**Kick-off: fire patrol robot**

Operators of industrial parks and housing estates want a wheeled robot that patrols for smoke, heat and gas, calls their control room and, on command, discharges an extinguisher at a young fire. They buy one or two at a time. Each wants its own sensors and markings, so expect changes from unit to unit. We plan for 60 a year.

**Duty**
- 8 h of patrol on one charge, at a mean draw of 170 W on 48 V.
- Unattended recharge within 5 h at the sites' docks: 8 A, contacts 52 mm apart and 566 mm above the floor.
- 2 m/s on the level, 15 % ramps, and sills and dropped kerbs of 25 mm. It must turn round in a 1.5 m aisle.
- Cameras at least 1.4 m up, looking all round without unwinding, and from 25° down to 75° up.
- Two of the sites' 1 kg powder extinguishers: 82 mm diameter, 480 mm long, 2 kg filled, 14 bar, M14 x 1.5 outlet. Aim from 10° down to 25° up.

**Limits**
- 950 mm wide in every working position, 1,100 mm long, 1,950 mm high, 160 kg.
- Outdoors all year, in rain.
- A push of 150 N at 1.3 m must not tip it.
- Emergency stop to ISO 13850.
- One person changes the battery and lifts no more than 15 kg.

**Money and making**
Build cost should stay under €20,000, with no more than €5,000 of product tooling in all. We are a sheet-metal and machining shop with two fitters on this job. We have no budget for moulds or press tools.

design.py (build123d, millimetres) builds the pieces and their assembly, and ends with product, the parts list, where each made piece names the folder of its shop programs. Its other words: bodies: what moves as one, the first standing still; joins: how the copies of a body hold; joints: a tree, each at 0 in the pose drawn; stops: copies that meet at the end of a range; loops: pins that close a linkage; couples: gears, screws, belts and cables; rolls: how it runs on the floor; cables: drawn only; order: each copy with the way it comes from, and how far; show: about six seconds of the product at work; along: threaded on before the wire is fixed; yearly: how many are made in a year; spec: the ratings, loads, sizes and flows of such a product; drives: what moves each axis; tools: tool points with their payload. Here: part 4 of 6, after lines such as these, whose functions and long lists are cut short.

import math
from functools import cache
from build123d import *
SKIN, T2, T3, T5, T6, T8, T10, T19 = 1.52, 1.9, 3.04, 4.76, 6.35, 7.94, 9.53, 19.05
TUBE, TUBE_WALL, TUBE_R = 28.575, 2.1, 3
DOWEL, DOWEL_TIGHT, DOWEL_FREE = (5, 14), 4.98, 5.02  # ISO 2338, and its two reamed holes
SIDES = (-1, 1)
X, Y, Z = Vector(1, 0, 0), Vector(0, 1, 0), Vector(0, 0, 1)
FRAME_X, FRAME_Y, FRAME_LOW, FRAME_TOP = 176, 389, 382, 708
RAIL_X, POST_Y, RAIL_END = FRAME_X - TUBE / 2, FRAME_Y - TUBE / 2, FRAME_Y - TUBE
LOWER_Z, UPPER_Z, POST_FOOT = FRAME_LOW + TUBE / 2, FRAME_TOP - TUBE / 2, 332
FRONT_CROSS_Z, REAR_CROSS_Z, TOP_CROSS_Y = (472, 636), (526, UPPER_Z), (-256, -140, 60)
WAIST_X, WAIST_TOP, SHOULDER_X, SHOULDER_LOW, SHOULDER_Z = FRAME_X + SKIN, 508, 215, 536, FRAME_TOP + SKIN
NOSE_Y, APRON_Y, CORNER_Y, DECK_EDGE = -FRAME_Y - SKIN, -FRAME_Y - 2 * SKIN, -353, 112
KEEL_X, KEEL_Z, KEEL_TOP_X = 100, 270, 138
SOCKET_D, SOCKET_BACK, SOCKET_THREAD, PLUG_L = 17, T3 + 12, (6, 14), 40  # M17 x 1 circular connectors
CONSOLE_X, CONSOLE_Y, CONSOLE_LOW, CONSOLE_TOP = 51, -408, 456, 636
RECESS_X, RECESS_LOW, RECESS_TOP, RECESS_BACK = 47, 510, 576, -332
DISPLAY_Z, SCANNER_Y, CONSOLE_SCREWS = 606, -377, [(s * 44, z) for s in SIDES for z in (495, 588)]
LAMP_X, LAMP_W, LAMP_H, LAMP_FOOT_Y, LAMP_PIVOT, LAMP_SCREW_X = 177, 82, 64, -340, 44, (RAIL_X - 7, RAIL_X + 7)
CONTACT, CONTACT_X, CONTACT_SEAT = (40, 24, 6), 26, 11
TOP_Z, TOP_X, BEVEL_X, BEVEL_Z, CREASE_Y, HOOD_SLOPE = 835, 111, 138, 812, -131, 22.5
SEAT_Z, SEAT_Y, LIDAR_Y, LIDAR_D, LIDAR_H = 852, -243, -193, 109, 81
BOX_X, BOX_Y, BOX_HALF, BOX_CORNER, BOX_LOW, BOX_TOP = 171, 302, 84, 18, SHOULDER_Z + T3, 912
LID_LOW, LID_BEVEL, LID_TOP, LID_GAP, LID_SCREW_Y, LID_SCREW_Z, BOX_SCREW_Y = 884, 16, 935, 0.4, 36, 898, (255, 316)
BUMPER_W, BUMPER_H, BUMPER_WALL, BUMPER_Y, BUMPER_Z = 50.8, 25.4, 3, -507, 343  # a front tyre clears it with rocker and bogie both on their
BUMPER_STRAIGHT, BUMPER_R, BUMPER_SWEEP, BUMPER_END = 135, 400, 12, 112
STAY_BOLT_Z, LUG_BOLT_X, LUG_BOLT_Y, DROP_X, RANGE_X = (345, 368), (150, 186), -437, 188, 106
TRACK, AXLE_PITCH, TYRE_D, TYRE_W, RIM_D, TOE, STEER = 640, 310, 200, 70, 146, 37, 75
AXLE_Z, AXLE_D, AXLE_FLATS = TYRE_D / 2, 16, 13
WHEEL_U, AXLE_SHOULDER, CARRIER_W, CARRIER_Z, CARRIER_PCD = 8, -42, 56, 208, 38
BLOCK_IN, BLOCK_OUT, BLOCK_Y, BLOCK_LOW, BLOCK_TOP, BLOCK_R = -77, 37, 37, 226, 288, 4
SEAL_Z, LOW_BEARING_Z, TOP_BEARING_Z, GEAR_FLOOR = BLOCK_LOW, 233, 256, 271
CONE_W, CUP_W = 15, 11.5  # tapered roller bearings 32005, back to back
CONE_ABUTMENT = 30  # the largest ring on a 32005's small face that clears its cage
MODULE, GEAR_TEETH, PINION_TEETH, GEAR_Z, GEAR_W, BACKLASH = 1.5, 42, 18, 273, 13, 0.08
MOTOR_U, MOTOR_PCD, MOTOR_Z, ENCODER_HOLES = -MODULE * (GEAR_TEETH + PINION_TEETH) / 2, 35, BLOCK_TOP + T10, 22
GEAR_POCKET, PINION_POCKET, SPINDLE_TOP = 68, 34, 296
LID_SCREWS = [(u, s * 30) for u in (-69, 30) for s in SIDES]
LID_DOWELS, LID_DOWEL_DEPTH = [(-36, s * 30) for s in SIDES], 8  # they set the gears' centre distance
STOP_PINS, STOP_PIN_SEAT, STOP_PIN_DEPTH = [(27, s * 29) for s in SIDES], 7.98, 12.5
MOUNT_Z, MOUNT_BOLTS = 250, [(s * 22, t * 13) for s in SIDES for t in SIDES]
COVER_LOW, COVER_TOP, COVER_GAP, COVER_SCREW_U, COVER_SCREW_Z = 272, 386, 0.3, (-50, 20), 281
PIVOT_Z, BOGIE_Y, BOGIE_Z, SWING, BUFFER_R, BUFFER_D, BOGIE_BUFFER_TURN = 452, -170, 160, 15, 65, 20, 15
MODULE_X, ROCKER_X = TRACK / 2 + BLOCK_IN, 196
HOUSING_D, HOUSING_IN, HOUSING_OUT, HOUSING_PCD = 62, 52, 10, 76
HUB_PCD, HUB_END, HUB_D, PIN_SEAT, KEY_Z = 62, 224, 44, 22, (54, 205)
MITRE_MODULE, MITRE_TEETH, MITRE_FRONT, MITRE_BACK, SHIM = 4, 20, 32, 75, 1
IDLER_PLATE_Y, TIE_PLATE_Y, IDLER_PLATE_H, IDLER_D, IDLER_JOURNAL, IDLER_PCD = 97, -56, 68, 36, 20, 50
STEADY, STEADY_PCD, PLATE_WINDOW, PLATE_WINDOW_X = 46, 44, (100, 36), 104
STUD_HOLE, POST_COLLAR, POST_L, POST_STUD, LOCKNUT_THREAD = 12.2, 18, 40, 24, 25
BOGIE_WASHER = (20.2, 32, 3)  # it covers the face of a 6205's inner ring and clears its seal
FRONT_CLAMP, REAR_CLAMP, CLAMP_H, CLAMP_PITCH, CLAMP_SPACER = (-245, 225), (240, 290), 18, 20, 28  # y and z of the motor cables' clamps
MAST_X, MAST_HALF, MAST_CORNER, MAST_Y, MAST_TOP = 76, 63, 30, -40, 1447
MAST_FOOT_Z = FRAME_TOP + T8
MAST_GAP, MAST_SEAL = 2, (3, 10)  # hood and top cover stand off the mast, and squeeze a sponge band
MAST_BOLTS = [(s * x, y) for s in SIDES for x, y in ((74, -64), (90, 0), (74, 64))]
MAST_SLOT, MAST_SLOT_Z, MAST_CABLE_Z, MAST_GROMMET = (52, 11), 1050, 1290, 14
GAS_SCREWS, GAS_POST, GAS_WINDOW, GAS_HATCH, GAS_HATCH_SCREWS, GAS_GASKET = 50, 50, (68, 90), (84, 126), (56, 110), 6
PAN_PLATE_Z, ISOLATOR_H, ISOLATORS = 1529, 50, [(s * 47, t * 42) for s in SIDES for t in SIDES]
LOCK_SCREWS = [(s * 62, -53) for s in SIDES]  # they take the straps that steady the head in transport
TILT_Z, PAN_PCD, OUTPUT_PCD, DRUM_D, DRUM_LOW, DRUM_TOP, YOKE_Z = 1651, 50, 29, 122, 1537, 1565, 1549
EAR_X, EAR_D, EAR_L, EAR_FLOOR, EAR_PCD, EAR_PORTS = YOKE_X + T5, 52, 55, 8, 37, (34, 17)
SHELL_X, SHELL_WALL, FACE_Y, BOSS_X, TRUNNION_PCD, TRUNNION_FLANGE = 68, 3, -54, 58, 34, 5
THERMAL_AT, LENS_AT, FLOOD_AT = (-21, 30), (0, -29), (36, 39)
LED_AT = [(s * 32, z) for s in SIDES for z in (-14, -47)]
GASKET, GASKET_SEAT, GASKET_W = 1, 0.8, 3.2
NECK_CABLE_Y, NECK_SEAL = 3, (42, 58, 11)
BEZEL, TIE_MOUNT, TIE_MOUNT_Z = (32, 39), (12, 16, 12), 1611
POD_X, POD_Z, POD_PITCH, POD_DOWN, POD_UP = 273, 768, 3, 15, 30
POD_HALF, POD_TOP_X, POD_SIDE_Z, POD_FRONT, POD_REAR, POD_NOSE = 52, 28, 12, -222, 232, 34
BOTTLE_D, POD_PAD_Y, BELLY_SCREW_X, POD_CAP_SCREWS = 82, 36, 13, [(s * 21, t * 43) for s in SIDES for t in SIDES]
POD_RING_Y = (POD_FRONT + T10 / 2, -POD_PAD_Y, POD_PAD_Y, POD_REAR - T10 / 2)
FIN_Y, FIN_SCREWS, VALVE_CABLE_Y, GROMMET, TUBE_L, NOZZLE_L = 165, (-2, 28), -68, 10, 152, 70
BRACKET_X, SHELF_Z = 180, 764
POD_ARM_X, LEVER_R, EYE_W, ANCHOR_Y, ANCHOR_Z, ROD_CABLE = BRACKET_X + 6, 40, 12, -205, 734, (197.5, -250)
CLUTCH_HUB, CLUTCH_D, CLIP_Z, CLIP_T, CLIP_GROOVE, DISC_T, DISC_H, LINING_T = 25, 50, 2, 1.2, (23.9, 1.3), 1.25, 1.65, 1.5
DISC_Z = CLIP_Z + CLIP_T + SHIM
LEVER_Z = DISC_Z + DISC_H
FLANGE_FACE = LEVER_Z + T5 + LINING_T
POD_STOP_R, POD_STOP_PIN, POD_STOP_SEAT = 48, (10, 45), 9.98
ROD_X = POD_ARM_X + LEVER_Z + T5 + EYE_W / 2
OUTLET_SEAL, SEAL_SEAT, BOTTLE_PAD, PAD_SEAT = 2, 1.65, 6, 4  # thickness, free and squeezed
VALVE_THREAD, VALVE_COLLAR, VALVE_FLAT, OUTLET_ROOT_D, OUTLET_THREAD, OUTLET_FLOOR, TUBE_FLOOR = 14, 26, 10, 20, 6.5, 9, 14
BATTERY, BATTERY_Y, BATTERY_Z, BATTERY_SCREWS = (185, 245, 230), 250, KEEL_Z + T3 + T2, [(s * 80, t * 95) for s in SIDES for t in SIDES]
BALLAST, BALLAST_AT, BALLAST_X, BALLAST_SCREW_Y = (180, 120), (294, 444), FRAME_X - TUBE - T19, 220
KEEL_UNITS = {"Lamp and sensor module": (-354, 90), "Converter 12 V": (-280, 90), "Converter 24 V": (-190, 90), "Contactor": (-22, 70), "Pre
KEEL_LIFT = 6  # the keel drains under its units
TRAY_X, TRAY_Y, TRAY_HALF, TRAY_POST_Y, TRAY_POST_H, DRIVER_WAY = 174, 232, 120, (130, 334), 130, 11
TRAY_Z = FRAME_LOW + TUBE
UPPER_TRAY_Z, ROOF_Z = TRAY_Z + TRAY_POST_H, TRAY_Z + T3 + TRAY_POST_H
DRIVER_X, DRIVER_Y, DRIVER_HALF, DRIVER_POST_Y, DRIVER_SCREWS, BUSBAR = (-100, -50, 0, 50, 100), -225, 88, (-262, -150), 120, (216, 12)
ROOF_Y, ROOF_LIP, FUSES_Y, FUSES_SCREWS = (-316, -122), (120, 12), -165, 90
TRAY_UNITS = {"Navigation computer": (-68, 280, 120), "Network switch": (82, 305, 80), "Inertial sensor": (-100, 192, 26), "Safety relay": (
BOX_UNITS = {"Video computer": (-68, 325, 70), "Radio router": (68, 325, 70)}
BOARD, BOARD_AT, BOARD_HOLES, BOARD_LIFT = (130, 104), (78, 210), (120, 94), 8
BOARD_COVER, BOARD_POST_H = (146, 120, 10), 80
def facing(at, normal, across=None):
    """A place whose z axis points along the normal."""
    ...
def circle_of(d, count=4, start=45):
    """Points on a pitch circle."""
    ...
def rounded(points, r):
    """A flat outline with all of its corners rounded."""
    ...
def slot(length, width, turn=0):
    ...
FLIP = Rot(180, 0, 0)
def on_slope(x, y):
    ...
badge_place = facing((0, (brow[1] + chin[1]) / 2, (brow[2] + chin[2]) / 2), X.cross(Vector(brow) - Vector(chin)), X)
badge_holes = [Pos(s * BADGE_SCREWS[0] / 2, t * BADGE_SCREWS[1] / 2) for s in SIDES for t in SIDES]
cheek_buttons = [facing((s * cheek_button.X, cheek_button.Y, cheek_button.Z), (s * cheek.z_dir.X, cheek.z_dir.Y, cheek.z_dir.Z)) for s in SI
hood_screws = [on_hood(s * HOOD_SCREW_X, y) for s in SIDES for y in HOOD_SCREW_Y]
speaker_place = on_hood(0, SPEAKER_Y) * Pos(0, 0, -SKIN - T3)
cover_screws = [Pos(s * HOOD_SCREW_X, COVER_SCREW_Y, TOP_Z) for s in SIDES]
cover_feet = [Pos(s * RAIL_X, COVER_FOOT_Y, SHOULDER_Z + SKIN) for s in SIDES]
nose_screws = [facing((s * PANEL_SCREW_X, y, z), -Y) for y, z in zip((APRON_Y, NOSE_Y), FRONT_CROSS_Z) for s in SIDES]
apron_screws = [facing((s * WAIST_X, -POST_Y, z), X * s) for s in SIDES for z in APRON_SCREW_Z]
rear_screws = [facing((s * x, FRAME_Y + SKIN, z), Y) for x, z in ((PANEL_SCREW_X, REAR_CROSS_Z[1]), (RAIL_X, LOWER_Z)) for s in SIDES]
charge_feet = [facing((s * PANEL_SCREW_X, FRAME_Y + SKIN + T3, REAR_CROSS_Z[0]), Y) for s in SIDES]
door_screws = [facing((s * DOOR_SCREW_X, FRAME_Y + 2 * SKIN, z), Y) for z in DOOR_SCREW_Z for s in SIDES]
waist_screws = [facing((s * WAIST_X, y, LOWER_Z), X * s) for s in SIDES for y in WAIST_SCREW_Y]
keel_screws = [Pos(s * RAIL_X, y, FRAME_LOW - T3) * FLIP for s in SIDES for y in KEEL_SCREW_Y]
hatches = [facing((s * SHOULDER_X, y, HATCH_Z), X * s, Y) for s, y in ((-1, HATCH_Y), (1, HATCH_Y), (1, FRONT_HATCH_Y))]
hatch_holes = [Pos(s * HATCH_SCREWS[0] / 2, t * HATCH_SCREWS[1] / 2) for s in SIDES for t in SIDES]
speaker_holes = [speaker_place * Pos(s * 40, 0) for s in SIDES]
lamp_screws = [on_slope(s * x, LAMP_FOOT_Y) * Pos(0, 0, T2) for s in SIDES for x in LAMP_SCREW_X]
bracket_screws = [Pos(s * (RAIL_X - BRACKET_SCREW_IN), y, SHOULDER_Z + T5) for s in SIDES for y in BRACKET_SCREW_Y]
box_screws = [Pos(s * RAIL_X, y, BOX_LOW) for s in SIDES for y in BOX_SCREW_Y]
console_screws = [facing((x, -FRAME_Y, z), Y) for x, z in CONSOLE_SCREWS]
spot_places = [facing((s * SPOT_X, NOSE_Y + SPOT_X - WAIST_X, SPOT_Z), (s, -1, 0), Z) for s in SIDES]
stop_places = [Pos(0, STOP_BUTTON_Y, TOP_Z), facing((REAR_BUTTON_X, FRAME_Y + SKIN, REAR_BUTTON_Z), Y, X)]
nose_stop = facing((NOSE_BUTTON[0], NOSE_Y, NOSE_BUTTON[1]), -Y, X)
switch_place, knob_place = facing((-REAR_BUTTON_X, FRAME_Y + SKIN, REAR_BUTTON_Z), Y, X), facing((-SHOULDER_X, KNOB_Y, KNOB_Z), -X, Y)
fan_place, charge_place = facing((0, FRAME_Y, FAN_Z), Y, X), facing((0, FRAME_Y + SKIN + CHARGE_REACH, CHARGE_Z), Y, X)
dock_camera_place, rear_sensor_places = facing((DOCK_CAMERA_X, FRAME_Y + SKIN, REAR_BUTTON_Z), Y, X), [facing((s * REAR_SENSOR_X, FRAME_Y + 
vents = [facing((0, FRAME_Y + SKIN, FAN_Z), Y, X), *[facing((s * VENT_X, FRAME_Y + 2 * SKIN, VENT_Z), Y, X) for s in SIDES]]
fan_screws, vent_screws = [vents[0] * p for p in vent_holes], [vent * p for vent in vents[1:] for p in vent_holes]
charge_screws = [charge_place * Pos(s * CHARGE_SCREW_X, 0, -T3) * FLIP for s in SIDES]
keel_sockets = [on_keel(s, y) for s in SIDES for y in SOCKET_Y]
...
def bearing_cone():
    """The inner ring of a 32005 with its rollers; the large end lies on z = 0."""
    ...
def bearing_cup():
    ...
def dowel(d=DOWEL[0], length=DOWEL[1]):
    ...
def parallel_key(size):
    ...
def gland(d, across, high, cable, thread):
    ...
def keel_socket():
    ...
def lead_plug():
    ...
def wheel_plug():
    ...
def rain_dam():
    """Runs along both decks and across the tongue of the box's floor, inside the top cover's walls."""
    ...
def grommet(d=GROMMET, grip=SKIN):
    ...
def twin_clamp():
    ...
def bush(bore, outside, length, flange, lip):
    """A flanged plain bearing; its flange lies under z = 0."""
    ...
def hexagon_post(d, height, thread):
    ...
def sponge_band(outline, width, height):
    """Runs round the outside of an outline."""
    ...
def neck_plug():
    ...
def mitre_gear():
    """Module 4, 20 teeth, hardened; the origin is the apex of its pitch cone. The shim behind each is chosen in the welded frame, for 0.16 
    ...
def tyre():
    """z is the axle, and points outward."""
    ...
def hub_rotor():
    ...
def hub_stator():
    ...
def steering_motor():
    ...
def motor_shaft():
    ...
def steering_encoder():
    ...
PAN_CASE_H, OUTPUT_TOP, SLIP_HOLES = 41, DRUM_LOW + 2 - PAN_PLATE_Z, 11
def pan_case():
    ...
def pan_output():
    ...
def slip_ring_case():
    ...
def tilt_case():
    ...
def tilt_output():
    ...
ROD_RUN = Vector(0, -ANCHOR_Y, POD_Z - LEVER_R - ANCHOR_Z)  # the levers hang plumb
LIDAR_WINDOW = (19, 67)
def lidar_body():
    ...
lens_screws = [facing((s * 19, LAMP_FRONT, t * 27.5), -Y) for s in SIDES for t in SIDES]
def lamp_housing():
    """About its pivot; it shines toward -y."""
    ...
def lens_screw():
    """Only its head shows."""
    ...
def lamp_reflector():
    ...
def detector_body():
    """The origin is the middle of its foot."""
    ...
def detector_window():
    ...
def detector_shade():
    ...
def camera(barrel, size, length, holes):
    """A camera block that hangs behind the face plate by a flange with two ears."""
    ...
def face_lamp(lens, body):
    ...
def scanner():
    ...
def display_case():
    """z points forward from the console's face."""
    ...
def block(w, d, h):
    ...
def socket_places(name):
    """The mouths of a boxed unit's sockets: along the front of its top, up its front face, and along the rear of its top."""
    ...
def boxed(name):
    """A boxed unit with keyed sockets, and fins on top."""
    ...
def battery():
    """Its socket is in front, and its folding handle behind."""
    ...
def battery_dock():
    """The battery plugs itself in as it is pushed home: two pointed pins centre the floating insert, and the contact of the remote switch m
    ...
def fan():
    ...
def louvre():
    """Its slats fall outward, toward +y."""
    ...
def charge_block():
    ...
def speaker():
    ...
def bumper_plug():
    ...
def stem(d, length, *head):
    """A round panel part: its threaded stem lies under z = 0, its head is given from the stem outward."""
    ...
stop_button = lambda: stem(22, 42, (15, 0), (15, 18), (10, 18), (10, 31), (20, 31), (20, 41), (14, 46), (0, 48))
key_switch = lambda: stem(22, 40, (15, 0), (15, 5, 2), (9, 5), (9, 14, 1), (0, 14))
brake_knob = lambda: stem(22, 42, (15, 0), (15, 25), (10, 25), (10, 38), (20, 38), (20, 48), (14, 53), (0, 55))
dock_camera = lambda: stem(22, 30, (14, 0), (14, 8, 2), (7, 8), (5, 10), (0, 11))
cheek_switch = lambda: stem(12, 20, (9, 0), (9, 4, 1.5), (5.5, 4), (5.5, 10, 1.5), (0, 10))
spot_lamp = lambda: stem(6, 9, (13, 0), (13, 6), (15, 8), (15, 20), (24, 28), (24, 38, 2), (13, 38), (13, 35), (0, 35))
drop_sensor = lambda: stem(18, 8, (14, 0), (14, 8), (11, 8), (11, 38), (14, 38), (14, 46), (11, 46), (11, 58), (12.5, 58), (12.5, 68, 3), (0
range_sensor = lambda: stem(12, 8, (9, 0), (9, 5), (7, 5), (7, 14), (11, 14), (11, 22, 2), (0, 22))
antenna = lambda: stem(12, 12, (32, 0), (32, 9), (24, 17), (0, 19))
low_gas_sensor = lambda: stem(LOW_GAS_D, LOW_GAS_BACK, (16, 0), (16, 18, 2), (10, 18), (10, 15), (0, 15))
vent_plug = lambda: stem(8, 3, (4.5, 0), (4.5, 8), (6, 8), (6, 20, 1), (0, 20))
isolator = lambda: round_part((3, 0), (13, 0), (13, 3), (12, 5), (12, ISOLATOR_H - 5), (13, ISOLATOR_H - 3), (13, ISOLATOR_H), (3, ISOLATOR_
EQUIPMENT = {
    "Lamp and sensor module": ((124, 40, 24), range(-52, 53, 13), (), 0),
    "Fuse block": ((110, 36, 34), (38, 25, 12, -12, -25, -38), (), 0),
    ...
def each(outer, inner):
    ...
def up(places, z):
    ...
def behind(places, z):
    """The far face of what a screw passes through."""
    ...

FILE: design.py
def side_plates(x, t, y, z):
    return [Pos(-x - t, y, z) * Plane.YZ.location, Pos(x, y, z) * Plane.YZ.location]


def outward(y, z):
    return [facing((0, y, z), X * s, Z) for s in SIDES]


def bolt_circle(d, z):
    return [Pos(*p, z) for p in circle_of(d)]


HERE = [Pos()]
STATIONS = [(s, y) for y in (-AXLE_PITCH, 0, AXLE_PITCH) for s in SIDES]
CORNERS, MIDDLES = (0, 1, 4, 5), (2, 3)
toe = [s * TOE * y / AXLE_PITCH for s, y in STATIONS]
modules = [Pos(s * TRACK / 2, y, 0) * Rot(0, 0, 90 - 90 * s) for s, y in STATIONS]
legs = [m * Rot(0, 0, a) for m, a in zip(modules, toe)]
corners, spindles = [modules[k] for k in CORNERS], [legs[k] for k in CORNERS]
spindle_bearings = each(corners, [Pos(0, 0, LOW_BEARING_Z), Pos(0, 0, GEAR_FLOOR) * FLIP])
pinions = [modules[k] * Pos(MOTOR_U, 0) * Rot(0, 0, (180 - toe[k] * GEAR_TEETH) / PINION_TEETH) for k in CORNERS]
wheels = each(legs, [facing((WHEEL_U, 0, AXLE_Z), X, Y)])
pivots, bogies = outward(0, PIVOT_Z), outward(BOGIE_Y, BOGIE_Z)
housings = up(pivots, FRAME_X) + behind(bogies, -BEAM_X)
idler = facing((0, 0, PIVOT_Z), Y, Z)
idler_turned = idler * Rot(0, 0, 180 / MITRE_TEETH)
steady = facing((0, TIE_PLATE_Y - T5, PIVOT_Z), -Y, X)
mast, head, box, bumper = Pos(0, MAST_Y, 0), Pos(0, MAST_Y, TILT_Z), Pos(0, BOX_Y, BOX_LOW), Pos(0, BUMPER_Y, BUMPER_Z)
face = head * facing((0, FACE_Y, 0), -Y, X)
ears = up(each([head], trunnion_places), EAR_X)
pan = mast * Pos(0, 0, PAN_PLATE_Z)
gas_sensor = mast * facing((0, MAST_HALF - GAS_POST, MAST_SLOT_Z), -Y, X)
pods = [Pos(s * POD_X, 0, POD_Z) * Rot(-POD_PITCH, 0, 0) for s in SIDES]
noses, tails = each(pods, [facing((0, POD_FRONT, 0), -Y, X)]), each(pods, [facing((0, POD_REAR, 0), Y, X)])
pod_arms = [Pos(0, 0, POD_Z) * Rot(-POD_PITCH, 0, 0) * facing((s * POD_ARM_X, 0, 0), X * s, Y * s) for s in SIDES]
push_rods = [facing((s * ROD_X, ANCHOR_Y, ANCHOR_Z), ROD_RUN, X) for s in SIDES]
pod_pivots, anchors = up(outward(0, POD_Z), BRACKET_X), up(outward(ANCHOR_Y, ANCHOR_Z), BRACKET_X)
levers = up([facing((0, 0, POD_Z), X * s, -Z) for s in SIDES], POD_ARM_X + LEVER_Z)
lever_pins = each(levers, [Pos(LEVER_R, 0)])
rod_washers = up(anchors, ANCHOR_END) + up(lever_pins, LEVER_END)
stop_posts = up(outward(BUFFER_R, PIVOT_Z), FRAME_X) + behind(outward(BOGIE_Y + BOGIE_BUFFER[0], BOGIE_Z + BOGIE_BUFFER[1]), -BEAM_X)
clamp_spacers = behind(outward(*FRONT_CLAMP), -BEAM_X)
clamps = up(clamp_spacers, CLAMP_SPACER) + behind(outward(*REAR_CLAMP), -ROCKER_X)
terminals = socket_places("Motor driver")[-2:]
lamp_feet = [on_slope(s * LAMP_X, LAMP_FOOT_Y) for s in SIDES]
lamps = [Pos(p.position) for p in up(lamp_feet, LAMP_PIVOT)]
low_tray, top_tray, driver_roof = Pos(0, DRIVER_Y, TRAY_Z) * Rot(0, 0, 180), Pos(0, TRAY_Y, UPPER_TRAY_Z), Pos(0, 0, ROOF_Z)
drivers = [low_tray * Pos(-x, 0, T3) for x in DRIVER_X]
front_posts, rear_posts = each([low_tray], driver_posts), up(each([top_tray], tray_posts), -T3 - TRAY_POST_H)
board = top_tray * board_place
board_cover = board * Pos(0, 0, 1.6 + BOARD_POST_H)
display, lidar = facing((0, CONSOLE_Y, DISPLAY_Z), -Y, X), Pos(0, LIDAR_Y, SEAT_Z)
scanner_place, antenna_place = Pos(0, SCANNER_Y, RECESS_LOW), Pos(0, BOX_Y, LID_TOP)
stay_bolts = [facing((s * RAIL_X, -FRAME_Y - T5, z), -Y) for s in SIDES for z in STAY_BOLT_Z]
lug_bolts = [Pos(s * x, LUG_BOLT_Y, LUG_Z + T5 / 2) for s in SIDES for x in LUG_BOLT_X]
pad_holes = [pods[0] * p for p in pod_side_holes[2:]] + [pods[1] * p for p in pod_side_holes[:2]]
# The rivet nuts in each kind of frame tube, under what they fasten
rivet_rows = [(name, up(screws, -grip)) for name, screws, grip in (
    ("Lower rail", waist_screws, SKIN), ("Lower rail", keel_screws, T3), ("Lower rail", front_posts, T3), ("Lower rail", rear_posts, 0), ("Upper rail", bracket_screws, T5 + SKIN), ("Upper rail", cover_feet, 2 * SKIN),
    ("Upper rail", box_screws, T3 + SKIN), ("Nose rail", lamp_screws, T2 + SKIN), ("Front post", apron_screws, SKIN),
    ("End tube", up(nose_screws[:2], -SKIN) + nose_screws[2:] + up(charge_feet, -T3) + rear_screws[:2], SKIN), ("Rear post", rear_screws[2:], SKIN),
    ("Lower rail", ballast_screws[:2] + ballast_screws[3:5], T19), ("Rear post", ballast_screws[2::3], T19))]

at = {
    # Frame
    "Lower rail": [Pos(s * RAIL_X, 0, LOWER_Z) for s in SIDES],
    "Upper rail": [Pos(s * RAIL_X, 0, UPPER_Z) for s in SIDES],
    "Nose rail": nose_rails,
    "Front post": [Pos(s * RAIL_X, -POST_Y, POST_FOOT) for s in SIDES],
    "Rear post": [Pos(s * RAIL_X, POST_Y, FRAME_LOW) for s in SIDES],
    "Cross tube": [Pos(0, -POST_Y, LOWER_Z), *[Pos(0, y, UPPER_Z) for y in TOP_CROSS_Y]],
    "End tube": [*[Pos(0, -POST_Y, z) for z in FRONT_CROSS_Z], *[Pos(0, POST_Y, z) * Rot(0, 0, 180) for z in REAR_CROSS_Z]],
    "Pivot plate": side_plates(FRAME_X - T6, T6, 0, PIVOT_Z),
    "Idler plate": [facing((0, IDLER_PLATE_Y, PIVOT_Z), Y, X)],
    "Tie plate": [facing((0, TIE_PLATE_Y, PIVOT_Z), -Y, X)],
    "Crush sleeve": behind(stay_bolts, T5),
    "Mast plate": [mast * Pos(0, 0, FRAME_TOP)],
    "Hood bridge": HERE,
    "Bridge nut": behind(hood_screws + cover_screws, SKIN + T3),
    "Rivet nut": [place for _, places in rivet_rows for place in places],
    # Suspension
    "Pivot housing": housings,
    "Pivot screw": each(housings, bolt_circle(HOUSING_PCD, HOUSING_OUT)),
    "Pivot outer ring": each(housings, [Pos(0, 0, -HOUSING_IN), Pos(0, 0, HOUSING_LAND[1])]),
    "Pivot inner ring": each(housings, [Pos(0, 0, -HOUSING_IN), Pos(0, 0, HOUSING_LAND[1])]),
    "Bearing spacer": up(housings, HOUSING_LAND[0]),
    "Half shaft": pivots,
    "Shaft key": each(pivots, [key_place(25, z, SHAFT_KEY) for z in KEY_Z]),
    "Gear shim": up(pivots, MITRE_BACK),
    "Mitre gear": [*pivots, idler_turned],
    "Gear set screw": each(pivots, [facing((15.5 + 16, 0, 60), X)]),
    "Idler bush": behind([idler], -MITRE_BACK),
    "Idler shim": up([idler], IDLER_SHOULDER - SHIM),
    "Idler pin": [idler],
    "Idler screw": each([idler], bolt_circle(IDLER_PCD, IDLER_FLANGE + 6)),
    "Idler steady": [steady],
    "Steady screw": each([steady], bolt_circle(STEADY_PCD, T5)),
    "Rocker hub": pivots,
    "Rocker": side_plates(ROCKER_X, T19, 0, PIVOT_Z),
    "Hub screw": each(pivots, bolt_circle(HUB_PCD, HUB_END)),
    "Bogie pin": bogies,
    "Bogie pin nut": behind(bogies, -ROCKER_X),
    "Bogie washer": up(bogies, PIN_END),
    "Pivot nut": [p for k in (0, 1) for p in (pivots[k] * Pos(0, 0, HUB_END), bogies[k] * Pos(0, 0, PIN_NUT))],
    "Bogie beam": side_plates(BEAM_X, T8, BOGIE_Y, BOGIE_Z),
    "Stop post": stop_posts,
    "Buffer": up(stop_posts, POST_COLLAR),
    "Post nut": behind(stop_posts[:2], T6) + behind(stop_posts[2:], T8),
    "Cable clamp": clamps,
    "Clamp spacer": clamp_spacers,
    "Front clamp screw": up(clamps[:2], CLAMP_H),
    "Rear clamp screw": up(clamps[2:], CLAMP_H),
    "Rear spacer": side_plates(ROCKER_FACE, REAR_SPACER[2], AXLE_PITCH, MOUNT_Z),
    "Module bolt": up(each(modules[:4], mount_holes), T8),
    "Rear module bolt": up(each(modules[4:], mount_holes), MODULE_X - ROCKER_X),
    # Wheel modules
    "Steering housing": corners,
    "Leg block": [modules[k] for k in MIDDLES],
    "Spindle outer ring": spindle_bearings,
    "Spindle inner ring": spindle_bearings,
    "Spindle spacer": up(corners, LOW_BEARING_Z + CONE_W),
    "Spindle shim": up(corners, TOP_BEARING_Z - SHIM),
    "Spindle seal": up(corners, SEAL_Z),
    "Spindle": spindles,
    "Spindle key": each(spindles, [key_place(20, SPINDLE_KEY_Z, SPINDLE_KEY)]),
    "Steering gear": spindles,
    "Spindle nut": up(spindles, GEAR_TOP),
    "Magnet holder": up(spindles, SPINDLE_TOP),
    "Encoder magnet": up(spindles, SPINDLE_TOP + MAGNET_LIFT - MAGNET_SEAT[1]),
    "Lid dowel": each(corners, [Pos(*p, BLOCK_TOP - LID_DOWEL_DEPTH) for p in LID_DOWELS]),
    "Housing lid": up(corners, BLOCK_TOP),
    "Lid screw": each(corners, [Pos(*p, MOTOR_Z) for p in LID_SCREWS]),
    "Steering motor": each(corners, [Pos(MOTOR_U, 0, MOTOR_Z)]),
    "Steering motor shaft": up(pinions, MOTOR_Z),
    "Motor screw": each(corners, behind(motor_holes, -BLOCK_TOP - LID_SINK)),
    "Pinion": pinions,
    "Steering encoder": up(corners, MOTOR_Z),
    "Encoder screw": each(corners, [Pos(0, s * ENCODER_HOLES, MOTOR_Z + 3) for s in SIDES]),
    "Stop pin": each(corners, [Pos(*p, BLOCK_LOW - 16) for p in STOP_PINS]),
    "Spindle dowel": up(each(spindles, carrier_dowels[:1]), -DOWEL[1] / 2),
    "Leg dowel": up(each([legs[k] for k in MIDDLES], carrier_dowels), -DOWEL[1] / 2),
    "Carrier": legs,
    "Carrier screw": up(each(legs, carrier_holes), T8),
    "Hub stator": wheels,
    "Hub rotor": wheels,
    "Tyre": wheels,
    "Axle nut": each(legs, [axle_place]),
    "Module cover": modules,
    "Cover cheek": each(modules, [Plane.XZ.offset(y).location for y in (COVER_Y, -COVER_Y - SKIN)]),
    "Cover screw": up(each(modules, cover_holes), SKIN + COVER_GAP),
    "Housing screw": each(modules, housing_holes),
    # Keel and trays
    "Nose pan": HERE,
    "Keel pan": HERE,
    "Battery rail": [Pos(s * BATTERY_SCREWS[-1][0], BATTERY_Y, KEEL_Z + T3) * Rot(0, 0, 90 - 90 * s) for s in SIDES],
    "Dock bracket": HERE,
    "Keel screw": keel_screws,
    "Keel socket": other_sockets,
    "Socket nut": keel_sockets,
    "Lead plug": other_sockets,
    "Wheel socket": wheel_sockets,
    "Wheel plug": wheel_sockets,
    "Battery": [Pos(0, BATTERY_Y, BATTERY_Z)],
    "Battery screw": battery_screws,
    "Ballast plate": side_plates(BALLAST_X, T19, *BALLAST_AT),
    "Ballast screw": ballast_screws,
    "Battery dock": [dock],
    "Dock screw": up(each([dock], dock_holes), T3),
    **{name: [Pos(0, y, KEEL_Z + T3 + KEEL_LIFT)] for name, (y, _) in KEEL_UNITS.items()},
    "Keel unit screw": keel_unit_screws,
    "Keel spacer": behind(keel_unit_screws, T3),
    "Low gas sensor": [low_gas_place],
    "Low gas sensor nut": behind([low_gas_place], T3),
    "Driver tray": [low_tray],
    "Motor driver": drivers,
    "Busbar": each(drivers[2:3], terminals),
    "Busbar screw": up(each(drivers, terminals), T2),
    "Driver screw": each([low_tray], driver_screws),
    "Tray post": front_posts + rear_posts,
    "Driver roof": [driver_roof],
    "Fuse block screw": each([driver_roof], fuse_screws),
    "Fuse block": [driver_roof * Pos(0, FUSES_Y, SKIN) * Rot(0, 0, 180)],
    "Computer tray": [top_tray],
    "Tray screw": each([driver_roof], roof_screws) + each([top_tray], tray_posts),
    **{name: [Pos(x, y, UPPER_TRAY_Z + T3)] for name, (x, y, _) in TRAY_UNITS.items()},
    "Tray unit screw": each([top_tray], tray_unit_screws),
    "Board standoff": up(each([board], board_holes), -BOARD_LIFT),
    "Safety board": [board],
    "Board screw": up(each([board], board_holes[2:4]), 1.6) + up(each([board_cover], board_corners), SKIN),
    "Board post": up(each([board], board_corners), 1.6),
    "Board cover": [board_cover],
    # Panels
    "Left panel": HERE,
    "Right panel": HERE,
    "Waist screw": waist_screws,
    "Hatch nut": behind(each(hatches, hatch_holes), SKIN),
    "Hatch cover": hatches,
    "Hatch screw": up(each(hatches, hatch_holes), SKIN),
    "Nose panel": HERE,
    "Apron": HERE,
    "Centre plate": [facing((0, APRON_Y, (KEEL_Z + CONSOLE_LOW - 4) / 2), -Y, X)],
    "Nose screw": nose_screws,
    "Apron screw": apron_screws,
    "Console": [Pos(0, NOSE_Y, 0)],
    "Console insert": up(console_screws, -SKIN),
    "Console screw": console_screws,
    "Display": [display],
    "Display glass": up([display], 2),
    "Scanner": [scanner_place],
    "Scanner screw": [scanner_place * Pos(s * 25, 6, -3.5) * FLIP for s in SIDES],
    "Spot lamp": spot_places,
    "Spot lens": up(spot_places, 35),
    "Spot lamp nut": behind(spot_places, SKIN),
    "Lamp bracket": lamp_feet,
    "Lamp foot screw": lamp_screws,
    "Work lamp": lamps,
    "Lamp reflector": lamps,
    "Lamp lens screw": each(lamps, lens_screws),
    "Lamp screw": each(lamps, [facing((s * (LAMP_W / 2 + T2), 0, 0), X * s) for s in SIDES]),
    "Grommet": [*grommets, *[pods[k] * facing((-s * POD_HALF, VALVE_CABLE_Y, 0), X * -s) for k, s in enumerate(SIDES)]],
    "Rear panel": HERE,
    "Rear screw": rear_screws,
    "Door nut": behind(door_screws, 2 * SKIN),
    "Battery door": HERE,
    "Door screw": door_screws,
    "Fan": [fan_place],
    "Fan screw": up(fan_screws, 3),
    "Louvre": vents,
    "Louvre nut": behind(vent_screws, SKIN),
    "Louvre screw": up(vent_screws, 3),
    "Charge bracket": HERE,
    "Charge bracket screw": charge_feet,
    "Charge block": [charge_place],
    "Charge contact": [charge_place * Pos(s * CONTACT_X, 0, CONTACT_SEAT) for s in SIDES],
    "Charge screw": charge_screws,
    "Docking camera": [dock_camera_place],
    "Rear sensor": rear_sensor_places,
    "Rear sensor nut": behind(rear_sensor_places, SKIN),
    "Stop button": stop_places[:1],
    "Rear stop button": stop_places[1:],
    "Nose stop button": [nose_stop],
    "Key switch": [switch_place],
    "Brake knob": [knob_place],
    "Button nut": behind([*stop_places, switch_place, knob_place, dock_camera_place, nose_stop], SKIN),
    "Hood": HERE,
    "Hood screw": hood_screws,
    "Lidar seat": HERE,
    "Lidar": [lidar],
    "Lidar window": [lidar],
    "Lidar screw": behind([lidar], SKIN),
    "Badge plate": [badge_place],
    "Badge nut": behind(each([badge_place], badge_holes), SKIN),
    "Badge screw": up(each([badge_place], badge_holes), SKIN),
    "Cheek switch": cheek_buttons,
    "Cheek switch nut": behind(cheek_buttons, SKIN),
    "Speaker": [speaker_place],
    "Speaker stud": behind(speaker_holes, -T3),
    "Speaker nut": behind(speaker_holes, 3.2),
    "Top cover": HERE,
    "Top cover screw": cover_screws + cover_feet,
    "Rain dam": HERE,
    # Rear box
    "Box floor": [box],
    "Box wall": [box, box * Rot(0, 0, 180)],
    "Box screw": box_screws,
    "Box nut": behind(each([box], lid_screws), 2 * SKIN + LID_GAP),
    **{name: [Pos(x, y, BOX_LOW)] for name, (x, y, _) in BOX_UNITS.items()},
    "Box unit screw": [Pos(x + s * pitch / 2, y, SHOULDER_Z) * FLIP for x, y, pitch in BOX_UNITS.values() for s in SIDES],
    "Box lid": [box],
    "Box lid screw": each([box], lid_screws),
    "Antenna": [antenna_place],
    "Antenna nut": behind([antenna_place], SKIN),
    # Bumper
    "Bumper": [bumper],
    "Bumper lug": [Pos(0, BUMPER_Y, LUG_Z) * Rot(0, 90 - 90 * s, 0) for s in SIDES],
    "Bumper plug": [bumper * bumper_station(s, BUMPER_SWEEP, BUMPER_END) * Plane.YZ.location for s in SIDES],
    "Drop sensor": each([bumper], drop_holes),
    "Range sensor": each([bumper], range_holes),
    "Bumper stay": [Pos(s * RAIL_X, -FRAME_Y, POST_FOOT) for s in SIDES],
    "Stay bolt": stay_bolts,
    "Lug bolt": lug_bolts,
    "Bumper nut": behind(stay_bolts, T5 + TUBE) + behind(lug_bolts, 2 * T5),
    # Mast
    "Mast foot": up([mast], MAST_FOOT_Z),
    "Mast front": [mast],
    "Mast back": [mast],
    "Mast cap": up([mast], MAST_HIGH),
    "Mast spigot": up([mast], MAST_TOP),
    "Mast bolt": [mast * Pos(*p, MAST_LOW) for p in MAST_BOLTS],
    "Mast nut": behind(each([mast], arm_screws), T3 + SKIN),
    "Earth nut": behind([mast * earth_screw], SKIN),
    "Earth screw": [mast * earth_screw],
    "Gas sensor": [gas_sensor],
    "Gas sensor screw": up(each([mast * gas_hatch], gas_holes), SKIN),
    "Sensor post": behind(each([gas_sensor], gas_holes), 0),
    "Inlet gasket": up([gas_sensor], EQUIPMENT["Gas sensor"][0][2]),
    "Sensor hatch": [mast * gas_hatch],
    "Sensor hatch nut": behind(each([mast * gas_hatch], gas_hatch_holes), SKIN),
    "Sensor hatch screw": up(each([mast * gas_hatch], gas_hatch_holes), SKIN),
    "Mast seal": up([mast], TOP_Z + 1 - MAST_SEAL[1]),
    "Detector bracket": [mast],
    "Mast grommet": [mast * facing((-MAST_X - T3, 0, MAST_CABLE_Z), -X)],
    "Bracket screw": each([mast], arm_screws),
    "Detector": [mast * detector_place],
    "Detector window": [mast * detector_place],
    "Detector shade": [mast * detector_place],
    "Detector screw": each([mast], detector_screws),
    # Head
    "Mount collar": up([mast], MAST_TOP),
    "Mount plate": up([mast], MOUNT_PLATE_Z),
    "Collar screw": each(up([mast], MAST_TOP), collar_screws),
    "Lock screw": [mast * Pos(*p, MOUNT_PLATE_Z + T5) for p in LOCK_SCREWS],
    "Neck seal": up([mast], MOUNT_PLATE_Z + T5),
    "Isolator": [pan * Pos(*p, -ISOLATOR_H) for p in ISOLATORS],
    "Isolator screw": [mast * Pos(*p, MOUNT_PLATE_Z) * FLIP for p in ISOLATORS],
    "Pan plate": [pan],
    "Pan actuator": [pan],
    "Pan output": [pan],
    "Pan screw": each([pan], bolt_circle(PAN_PCD, T5)),
    "Slip ring": up([pan], -PAN_CASE_H),
    "Slip ring rotor": up([pan], -PAN_CASE_H),
    "Slip ring screw": [pan * Pos(s * SLIP_HOLES, 0, -PAN_CASE_H - 2.5) * FLIP for s in SIDES],
    "Neck plug": up([pan], -6),
    "Pan drum": [mast],
    "Yoke": [mast],
    "Yoke screw": each([mast], yoke_screws),
    "Tie mount": [mast * facing((s * EAR_X, 0, TIE_MOUNT_Z), X * s, Y) for s in SIDES],
    "Side drum": ears,
    "Tilt outer ring": ears,
    "Tilt inner ring": ears,
    "Tilt actuator": up(ears[1:], EAR_FLOOR),
    "Tilt output": up(ears[1:], EAR_FLOOR),
    "Drum screw": each(ears[1:], bolt_circle(EAR_PCD, EAR_FLOOR + 2.5)),
    "Short drum screw": each(ears[:1], bolt_circle(EAR_PCD, EAR_FLOOR)),
    "Drum cap": up(ears, EAR_L),
    "Drum gland": each(ears, ear_ports[:1]),
    "Vent plug": each(ears, ear_ports[1:]),
    "Head shell": [head],
    "Shell insert": each([head], up(face_screws, -T6)),
    "Trunnion": each([head], trunnion_places),
    "Trunnion liner": [head * trunnion_places[0] * Pos(0, 0, BOSS_X - TRUNNION_FLANGE)],
    "Trunnion screw": each([head], trunnion_holes),
    "Face gasket": up([face], -GASKET),
    "Face plate": [face],
    "Face screw": each([head], face_screws),
    "Thermal window": [face * Pos(*THERMAL_AT, T6 - WINDOW_DEPTH)],
    "Camera window": [face * Pos(*LENS_AT, T6 - WINDOW_DEPTH)],
    "Lens bezel": [face * Pos(*LENS_AT, T6)],
    "Flood lamp": [face * Pos(*FLOOD_AT, T6 - WINDOW_DEPTH)],
    "Infrared lamp": [face * Pos(*p, T6 - WINDOW_DEPTH) for p in LED_AT],
    "Thermal camera": [face * Pos(*THERMAL_AT)],
    "Zoom camera": [face * Pos(*LENS_AT)],
    "Camera screw": [face * Pos(*p, -3) * FLIP for p in CAMERA_HOLES],
    # Pods
    "Left pod bracket": HERE,
    "Right pod bracket": HERE,
    "Pod bracket screw": bracket_screws,
    "Pod arm": pod_arms,
    "Pod bush": pod_arms,
    "Pod stop pin": [arm * Pos(s * POD_STOP_R, 0, POD_ARM_L - 1 - POD_STOP_PIN[1]) for arm, s in zip(pod_arms, SIDES)],
    "Clutch lining": up(pod_arms, FLANGE_FACE - LINING_T),
    "Pod lever": levers,
    "Clutch spring": up(pod_arms, DISC_Z),
    "Clutch shim": up(pod_arms, DISC_Z - SHIM),
    "Clutch circlip": up(pod_arms, CLIP_Z),
    "Pod pivot": pod_pivots,
    "Pod pivot nut": behind(pod_pivots, T5),
    "Arm washer": up(pod_pivots, POD_JOURNAL),
    "Arm nut": up(pod_pivots, POD_JOURNAL + 1.5),
    "Push rod case": push_rods,
    "Push rod": push_rods,
    "Anchor pin": anchors,
    "Anchor nut": behind(anchors, T5),
    "Lever pin": lever_pins,
    "Rod washer": rod_washers,
    "Rod nut": up(rod_washers, 1.6),
    "Pod tray": pods,
    "Pod lid": pods,
    "Pod ring": each(pods, [facing((0, y, 0), -Y, X) for y in POD_RING_Y]),
    "Sleeve screw": each(pods, pod_top_screws),
    "Belly screw": each(pods, pod_belly_screws),
    "Ring screw": [pods[0] * p for p in pod_side_holes[:2]] + [pods[1] * p for p in pod_side_holes[2:]],

    "Pad screw": up(pad_holes, PAD_GRIP),
    "Pod fin": each(pods, [Pos(0, FIN_Y, POD_HALF) * Plane.YZ.location]),
    "Fin screw": each(pods, fin_screws),
    "Pod nose": noses,
    "Pod nose screw": each(noses, [Pos(*p, 5) for p in POD_CAP_SCREWS]),
    "Spray tube": up(noses[:1], NOSE_SEAT),
    "Muzzle screw": each(up(noses[:1], NOSE_SEAT), [muzzle_screw]),
    "Spray nozzle": up(noses[1:], NOSE_SEAT),
    "Outlet seal": up(noses, NOSE_SEAT + OUTLET_FLOOR - OUTLET_SEAL),
    "Extinguisher": each(pods, [facing((0, 0, 0), -Y, X)]),
    "Pod cap": tails,
    "Bottle pad": up(tails, -BOTTLE_PAD),
    "Pod cap screw": each(tails, [Pos(*p, T3) for p in POD_CAP_SCREWS]),
}


def placed(name, piece):
    return [place * piece for place in at[name]]


if __name__ == "__main__":
    assembly = Compound(children=[
        *placed("Lower rail", make_lower_rail()),  # Lower rail
        *placed("Upper rail", make_upper_rail()),  # Upper rail
        *placed("Nose rail", make_nose_rail()),  # Nose rail
        *placed("Front post", make_front_post()),  # Front post
        *placed("Rear post", make_rear_post()),  # Rear post
        *placed("Cross tube", make_cross_tube()),  # Cross tube
        *placed("End tube", make_end_tube()),  # End tube
        *placed("Pivot plate", make_pivot_plate()),  # Pivot plate
        *placed("Idler plate", make_idler_plate()),  # Idler plate
        *placed("Tie plate", make_tie_plate()),  # Tie plate
        *placed("Crush sleeve", make_crush_sleeve()),  # Crush sleeve
        *placed("Mast plate", make_mast_plate()),  # Mast plate
        *placed("Hood bridge", make_hood_bridge()),  # Hood bridge
        *placed("Bridge nut", clinch_nut(5)),  # Bridge nut
        *placed("Rivet nut", rivet_nut()),  # Rivet nut
        *placed("Pivot housing", make_pivot_housing()),  # Pivot housing
        *placed("Pivot screw", cap_screw(6, 18)),  # Pivot screw
        *placed("Pivot outer ring", outer_ring(6205)),  # Pivot outer ring
        *placed("Pivot inner ring", inner_ring(6205)),  # Pivot inner ring
        *placed("Bearing spacer", make_bearing_spacer()),  # Bearing spacer
        *placed("Half shaft", make_half_shaft()),  # Half shaft
        *placed("Shaft key", parallel_key(SHAFT_KEY)),  # Shaft key
        *placed("Gear shim", ring(25.1, 35, 0, SHIM)),  # Gear shim
        *placed("Mitre gear", mitre_gear()),  # Mitre gear
        *placed("Gear set screw", stem(6, 16, (3, 0.001), (0, 0.001))),  # Gear set screw
        *placed("Idler bush", bush(20, 25, 40, 32, 2)),  # Idler bush
        *placed("Idler shim", ring(20.1, 28, 0, SHIM)),  # Idler shim
        *placed("Idler pin", make_idler_pin()),  # Idler pin
        *placed("Idler screw", cap_screw(6, 16)),  # Idler screw
        *placed("Idler steady", make_idler_steady()),  # Idler steady
        *placed("Steady screw", button_screw(5, 10)),  # Steady screw
        *placed("Rocker hub", make_rocker_hub()),  # Rocker hub
        *placed("Rocker", make_rocker()),  # Rocker
        *placed("Hub screw", cap_screw(8, 25)),  # Hub screw
        *placed("Bogie pin", make_bogie_pin()),  # Bogie pin
        *placed("Bogie pin nut", nut(20, 30, 10)),  # Bogie pin nut
        *placed("Bogie washer", ring(*BOGIE_WASHER[:2], 0, BOGIE_WASHER[2])),  # Bogie washer
        *placed("Pivot nut", nut(20, 30, 18, 6)),  # Pivot nut
        *placed("Bogie beam", make_bogie_beam()),  # Bogie beam
        *placed("Stop post", make_stop_post()),  # Stop post
        *placed("Buffer", ring(12, BUFFER_D, 0, POST_L - POST_COLLAR)),  # Buffer
        *placed("Post nut", nut(12, 18, 10.8, 3.6)),  # Post nut
        *placed("Cable clamp", twin_clamp()),  # Cable clamp
        *placed("Clamp spacer", ring(6.4, 14, 0, CLAMP_SPACER)),  # Clamp spacer
        *placed("Front clamp screw", cap_screw(6, 55)),  # Front clamp screw
        *placed("Rear clamp screw", cap_screw(6, 25)),  # Rear clamp screw
        *placed("Rear spacer", make_rear_spacer()),  # Rear spacer
        *placed("Module bolt", cap_screw(8, 20)),  # Module bolt
        *placed("Rear module bolt", cap_screw(8, 60)),  # Rear module bolt
        *placed("Steering housing", make_steering_housing()),  # Steering housing
        *placed("Leg block", make_leg_block()),  # Leg block
        *placed("Spindle outer ring", bearing_cup()),  # Spindle outer ring
        *placed("Spindle inner ring", bearing_cone()),  # Spindle inner ring
        *placed("Spindle spacer", make_spindle_spacer()),  # Spindle spacer
        *placed("Spindle shim", ring(25.1, CONE_ABUTMENT, 0, SHIM)),  # Spindle shim
        *placed("Spindle seal", round_part((15, 0), (23.5, 0), (23.5, 7), (21, 7), (21, 1.5), (17, 1.5), (17, 5), (15, 5))),  # Spindle seal
        *placed("Spindle", make_spindle()),  # Spindle
        *placed("Spindle key", parallel_key(SPINDLE_KEY)),  # Spindle key
        *placed("Steering gear", make_steering_gear()),  # Steering gear
        *placed("Spindle nut", nut(16, 24, 8)),  # Spindle nut
        *placed("Magnet holder", make_magnet_holder()),  # Magnet holder
        *placed("Encoder magnet", round_part((0, 0), (3, 0), (3, 3), (0, 3))),  # Encoder magnet
        *placed("Lid dowel", dowel()),  # Lid dowel
        *placed("Housing lid", make_housing_lid()),  # Housing lid
        *placed("Lid screw", cap_screw(4, 18)),  # Lid screw
        *placed("Steering motor", steering_motor()),  # Steering motor
        *placed("Steering motor shaft", motor_shaft()),  # Steering motor shaft
        *placed("Motor screw", cap_screw(4, 12)),  # Motor screw
        *placed("Pinion", make_pinion()),  # Pinion
        *placed("Steering encoder", steering_encoder()),  # Steering encoder
        *placed("Encoder screw", cap_screw(3, 10)),  # Encoder screw
        *placed("Stop pin", round_part((0, 0), (4, 0, 0.8), (4, 28, 0.8), (0, 28))),  # Stop pin
        *placed("Spindle dowel", dowel()),  # Spindle dowel
        *placed("Leg dowel", dowel()),  # Leg dowel
        *placed("Carrier", make_carrier()),  # Carrier
        *placed("Carrier screw", button_screw(6, 16)),  # Carrier screw
        *placed("Hub stator", hub_stator()),  # Hub stator
        *placed("Hub rotor", hub_rotor()),  # Hub rotor
        *placed("Tyre", tyre()),  # Tyre
        *placed("Axle nut", nut(16, 24, 14.8, 4.8)),  # Axle nut
        *placed("Module cover", make_module_cover()),  # Module cover
        *placed("Cover cheek", make_cover_cheek()),  # Cover cheek
        *placed("Cover screw", button_screw(4, 8)),  # Cover screw
        *placed("Housing screw", button_screw(4, 6)),  # Housing screw
        *placed("Nose pan", make_nose_pan()),  # Nose pan
        *placed("Keel pan", make_keel_pan()),  # Keel pan
        *placed("Battery rail", make_battery_rail()),  # Battery rail
        *placed("Dock bracket", make_dock_bracket()),  # Dock bracket
        *placed("Keel screw", button_screw(5, 12)),  # Keel screw
        *placed("Keel socket", keel_socket()),  # Keel socket
        *placed("Socket nut", nut(SOCKET_D, 22, 4)),  # Socket nut
        *placed("Lead plug", lead_plug()),  # Lead plug
        *placed("Wheel socket", keel_socket()),  # Wheel socket
        *placed("Wheel plug", wheel_plug()),  # Wheel plug
        *placed("Battery", battery()),  # Battery
        *placed("Battery screw", button_screw(6, 16)),  # Battery screw
        *placed("Ballast plate", make_ballast_plate()),  # Ballast plate
        *placed("Ballast screw", cap_screw(5, 30)),  # Ballast screw
        *placed("Battery dock", battery_dock()),  # Battery dock
        *placed("Dock screw", button_screw(5, 12)),  # Dock screw
        *placed("Lamp and sensor module", boxed("Lamp and sensor module")),  # Lamp and sensor module
        *placed("Fuse block", boxed("Fuse block")),  # Fuse block
        *placed("Precharger", boxed("Precharger")),  # Precharger
        *placed("Contactor", boxed("Contactor")),  # Contactor
        *placed("Converter 24 V", boxed("Converter 24 V")),  # Converter 24 V
        *placed("Converter 12 V", boxed("Converter 12 V")),  # Converter 12 V
        *placed("Keel unit screw", button_screw(4, 16)),  # Keel unit screw
        *placed("Keel spacer", ring(4.3, 14, 0, KEEL_LIFT)),  # Keel spacer
        *placed("Low gas sensor", low_gas_sensor()),  # Low gas sensor
        *placed("Low gas sensor nut", nut(20, 30, 10)),  # Low gas sensor nut
        *placed("Driver tray", make_driver_tray()),  # Driver tray
        *placed("Motor driver", boxed("Motor driver")),  # Motor driver
        *placed("Busbar", make_busbar()),  # Busbar
        *placed("Busbar screw", button_screw(4, 8)),  # Busbar screw
        *placed("Driver screw", button_screw(4, 10)),  # Driver screw
        *placed("Tray post", hexagon_post(5, TRAY_POST_H, 12)),  # Tray post
        *placed("Driver roof", make_driver_roof()),  # Driver roof
        *placed("Fuse block screw", button_screw(4, 8)),  # Fuse block screw
        *placed("Computer tray", make_computer_tray()),  # Computer tray
        *placed("Tray screw", button_screw(5, 10)),  # Tray screw
        *placed("Navigation computer", boxed("Navigation computer")),  # Navigation computer
        *placed("Network switch", boxed("Network switch")),  # Network switch
        *placed("Inertial sensor", boxed("Inertial sensor")),  # Inertial sensor
        *placed("Safety relay", boxed("Safety relay")),  # Safety relay
        *placed("Branch fuses", boxed("Branch fuses")),  # Branch fuses
        *placed("Tray unit screw", button_screw(4, 10)),  # Tray unit screw
        *placed("Board standoff", ring(3, 4.2, 0, 8)),  # Board standoff
        *placed("Safety board", make_safety_board()),  # Safety board
        *placed("Board screw", button_screw(3, 6)),  # Board screw
        *placed("Board post", hexagon_post(3, BOARD_POST_H, 6)),  # Board post
        *placed("Board cover", make_board_cover()),  # Board cover
        *placed("Left panel", make_left_panel()),  # Left panel
        *placed("Right panel", make_right_panel()),  # Right panel
        *placed("Waist screw", button_screw(5, 12)),  # Waist screw
        *placed("Hatch nut", clinch_nut(4)),  # Hatch nut
        *placed("Hatch cover", make_hatch_cover()),  # Hatch cover
        *placed("Hatch screw", button_screw(4, 8)),  # Hatch screw
        *placed("Nose panel", make_nose_panel()),  # Nose panel
        *placed("Apron", make_apron()),  # Apron
        *placed("Centre plate", make_centre_plate()),  # Centre plate
        *placed("Nose screw", button_screw(5, 12)),  # Nose screw
        *placed("Apron screw", button_screw(5, 12)),  # Apron screw
        *placed("Console", make_console()),  # Console
        *placed("Console insert", ring(4, 5, -6, 0)),  # Console insert
        *placed("Console screw", button_screw(4, 8)),  # Console screw
        *placed("Display", display_case()),  # Display
        *placed("Display glass", block(68, 26, 1.5)),  # Display glass
        *placed("Scanner", scanner()),  # Scanner
        *placed("Scanner screw", button_screw(3, 8)),  # Scanner screw
        *placed("Spot lamp", spot_lamp()),  # Spot lamp
        *placed("Spot lens", round_part((0, 0), (13, 0), (13, 2.5), (8, 4), (0, 4.5))),  # Spot lens
        *placed("Spot lamp nut", clinch_nut(6)),  # Spot lamp nut
        *placed("Lamp bracket", make_lamp_bracket()),  # Lamp bracket
        *placed("Lamp foot screw", button_screw(5, 12)),  # Lamp foot screw
        *placed("Work lamp", lamp_housing()),  # Work lamp
        *placed("Lamp reflector", lamp_reflector()),  # Lamp reflector
        *placed("Lamp lens screw", lens_screw()),  # Lamp lens screw
        *placed("Lamp screw", button_screw(5, 10)),  # Lamp screw
        *placed("Grommet", grommet()),  # Grommet
        *placed("Rear panel", make_rear_panel()),  # Rear panel
        *placed("Rear screw", button_screw(5, 12)),  # Rear screw
        *placed("Door nut", clinch_nut(4)),  # Door nut
        *placed("Battery door", make_battery_door()),  # Battery door
        *placed("Door screw", button_screw(4, 8)),  # Door screw
        *placed("Fan", fan()),  # Fan
        *placed("Fan screw", button_screw(4, 12)),  # Fan screw
        *placed("Louvre", louvre()),  # Louvre
        *placed("Louvre nut", clinch_nut(4)),  # Louvre nut
        *placed("Louvre screw", button_screw(4, 8)),  # Louvre screw
        *placed("Charge bracket", make_charge_bracket()),  # Charge bracket
        *placed("Charge bracket screw", button_screw(5, 16)),  # Charge bracket screw
        *placed("Charge block", charge_block()),  # Charge block
        *placed("Charge contact", block(*CONTACT)),  # Charge contact
        *placed("Charge screw", button_screw(4, 10)),  # Charge screw
        *placed("Docking camera", dock_camera()),  # Docking camera
        *placed("Rear sensor", range_sensor()),  # Rear sensor
        *placed("Rear sensor nut", nut(12, 18, 6)),  # Rear sensor nut
        *placed("Stop button", stop_button()),  # Stop button
        *placed("Rear stop button", stop_button()),  # Rear stop button
        *placed("Nose stop button", stop_button()),  # Nose stop button
        *placed("Key switch", key_switch()),  # Key switch
        *placed("Brake knob", brake_knob()),  # Brake knob
        *placed("Button nut", nut(22, 27, 5)),  # Button nut
        *placed("Hood", make_hood()),  # Hood
        *placed("Hood screw", button_screw(5, 8)),  # Hood screw
        *placed("Lidar seat", make_lidar_seat()),  # Lidar seat
        *placed("Lidar", lidar_body()),  # Lidar
        *placed("Lidar window", ring(84, LIDAR_D - 2, *LIDAR_WINDOW)),  # Lidar window
        *placed("Lidar screw", button_screw(6.35, 9.5)),  # Lidar screw
        *placed("Badge plate", make_badge_plate()),  # Badge plate
        *placed("Badge nut", clinch_nut(4)),  # Badge nut
        *placed("Badge screw", button_screw(4, 8)),  # Badge screw
        *placed("Cheek switch", cheek_switch()),  # Cheek switch
        *placed("Cheek switch nut", nut(12, 18, 6)),  # Cheek switch nut
        *placed("Speaker", speaker()),  # Speaker
        *placed("Speaker stud", round_part((0, 0), (2, 0), (2, 12, 0.48), (0, 12))),  # Speaker stud
        *placed("Speaker nut", nut(4, 7, 3.2, 1.8)),  # Speaker nut
        *placed("Top cover", make_top_cover()),  # Top cover
        *placed("Top cover screw", button_screw(5, 12)),  # Top cover screw
        *placed("Rain dam", rain_dam()),  # Rain dam
        *placed("Box floor", make_box_floor()),  # Box floor
        *placed("Box wall", make_box_wall()),  # Box wall
        *placed("Box screw", button_screw(5, 16)),  # Box screw
        *placed("Box nut", clinch_nut(4)),  # Box nut
        *placed("Video computer", boxed("Video computer")),  # Video computer
        *placed("Radio router", boxed("Radio router")),  # Radio router
        *placed("Box unit screw", button_screw(4, 10)),  # Box unit screw
        *placed("Box lid", make_box_lid()),  # Box lid
        *placed("Box lid screw", button_screw(4, 8)),  # Box lid screw
        *placed("Antenna", antenna()),  # Antenna
        *placed("Antenna nut", nut(12, 18, 6)),  # Antenna nut
        *placed("Bumper", make_bumper()),  # Bumper
        *placed("Bumper lug", make_bumper_lug()),  # Bumper lug
        *placed("Bumper plug", bumper_plug()),  # Bumper plug
        *placed("Drop sensor", drop_sensor()),  # Drop sensor
        *placed("Range sensor", range_sensor()),  # Range sensor
        *placed("Bumper stay", make_bumper_stay()),  # Bumper stay
        *placed("Stay bolt", cap_screw(8, 45)),  # Stay bolt
        *placed("Lug bolt", cap_screw(8, 20)),  # Lug bolt
        *placed("Bumper nut", nut(8, 13, 6.8, 2.4)),  # Bumper nut
        *placed("Mast foot", make_mast_foot()),  # Mast foot
        *placed("Mast front", make_mast_front()),  # Mast front
        *placed("Mast back", make_mast_back()),  # Mast back
        *placed("Mast cap", make_mast_cap()),  # Mast cap
        *placed("Mast spigot", make_mast_spigot()),  # Mast spigot
        *placed("Mast bolt", cap_screw(8, 16)),  # Mast bolt
        *placed("Mast nut", clinch_nut(5)),  # Mast nut
        *placed("Earth nut", clinch_nut(4)),  # Earth nut
        *placed("Earth screw", button_screw(4, 8)),  # Earth screw
        *placed("Gas sensor", boxed("Gas sensor")),  # Gas sensor
        *placed("Gas sensor screw", button_screw(4, 8)),  # Gas sensor screw
        *placed("Sensor post", hexagon_post(4, GAS_POST, 8)),  # Sensor post
        *placed("Inlet gasket", sponge_band(slot(*MAST_SLOT), 5, GAS_GASKET)),  # Inlet gasket
        *placed("Sensor hatch", make_sensor_hatch()),  # Sensor hatch
        *placed("Sensor hatch nut", clinch_nut(4)),  # Sensor hatch nut
        *placed("Sensor hatch screw", button_screw(4, 8)),  # Sensor hatch screw
        *placed("Mast seal", sponge_band(rounded(MAST_PLAN, 2 * SKIN), *MAST_SEAL)),  # Mast seal
        *placed("Detector bracket", make_detector_bracket()),  # Detector bracket
        *placed("Mast grommet", grommet(MAST_GROMMET, T3 + SKIN)),  # Mast grommet
        *placed("Bracket screw", button_screw(5, 10)),  # Bracket screw
        *placed("Detector", detector_body()),  # Detector
        *placed("Detector window", detector_window()),  # Detector window
        *placed("Detector shade", detector_shade()),  # Detector shade
        *placed("Detector screw", button_screw(5, 10)),  # Detector screw
        *placed("Mount collar", make_mount_collar()),  # Mount collar
        *placed("Mount plate", make_mount_plate()),  # Mount plate
        *placed("Collar screw", button_screw(4, 8)),  # Collar screw
        *placed("Lock screw", cap_screw(3, 6)),  # Lock screw
        *placed("Neck seal", ring(*NECK_SEAL[:2], 0, NECK_SEAL[2])),  # Neck seal
        *placed("Isolator", isolator()),  # Isolator
        *placed("Isolator screw", button_screw(6, 12)),  # Isolator screw
        *placed("Pan plate", make_pan_plate()),  # Pan plate
        *placed("Pan actuator", pan_case()),  # Pan actuator
        *placed("Pan output", pan_output()),  # Pan output
        *placed("Pan screw", button_screw(4, 10)),  # Pan screw
        *placed("Slip ring", slip_ring_case()),  # Slip ring
        *placed("Slip ring rotor", round_part((0, -18), (3, -18), (3, 8.2), (6.95, 8.2), (6.95, 16), (0, 16))),  # Slip ring rotor
        *placed("Slip ring screw", button_screw(3, 8)),  # Slip ring screw
        *placed("Neck plug", neck_plug()),  # Neck plug
        *placed("Pan drum", make_pan_drum()),  # Pan drum
        *placed("Yoke", make_yoke()),  # Yoke
        *placed("Yoke screw", button_screw(4, 25)),  # Yoke screw
        *placed("Tie mount", block(*TIE_MOUNT)),  # Tie mount
        *placed("Side drum", make_side_drum()),  # Side drum
        *placed("Tilt outer ring", outer_ring(6803)),  # Tilt outer ring
        *placed("Tilt inner ring", inner_ring(6803)),  # Tilt inner ring
        *placed("Tilt actuator", tilt_case()),  # Tilt actuator
        *placed("Tilt output", tilt_output()),  # Tilt output
        *placed("Drum screw", cap_screw(3, 16)),  # Drum screw
        *placed("Short drum screw", cap_screw(3, 12)),  # Short drum screw
        *placed("Drum cap", make_drum_cap()),  # Drum cap
        *placed("Drum gland", gland(8, 11, 14, 4.2, 3.5)),  # Drum gland
        *placed("Vent plug", vent_plug()),  # Vent plug
        *placed("Head shell", make_head_shell()),  # Head shell
        *placed("Shell insert", ring(3, 4, -5, 0)),  # Shell insert
        *placed("Trunnion", make_trunnion()),  # Trunnion
        *placed("Trunnion liner", bush(6, 7.94, 20, 12, 1)),  # Trunnion liner
        *placed("Trunnion screw", button_screw(3, 16)),  # Trunnion screw
        *placed("Face gasket", make_face_gasket()),  # Face gasket
        *placed("Face plate", make_face_plate()),  # Face plate
        *placed("Face screw", cap_screw(3, 12)),  # Face screw
        *placed("Thermal window", round_part((0, 0), (23, 0), (23, 2.6, 0.5), (13.5, 2.6), (12, 1), (7, 1), (6, 1.6), (0, 2))),  # Thermal window
        *placed("Camera window", round_part((0, 0), (18.5, 0), (18.5, 2), (0, 2))),  # Camera window
        *placed("Lens bezel", make_lens_bezel()),  # Lens bezel
        *placed("Flood lamp", face_lamp(22, 18)),  # Flood lamp
        *placed("Infrared lamp", face_lamp(16, 12)),  # Infrared lamp
        *placed("Thermal camera", camera(26, 32, 58, (20, 20))),  # Thermal camera
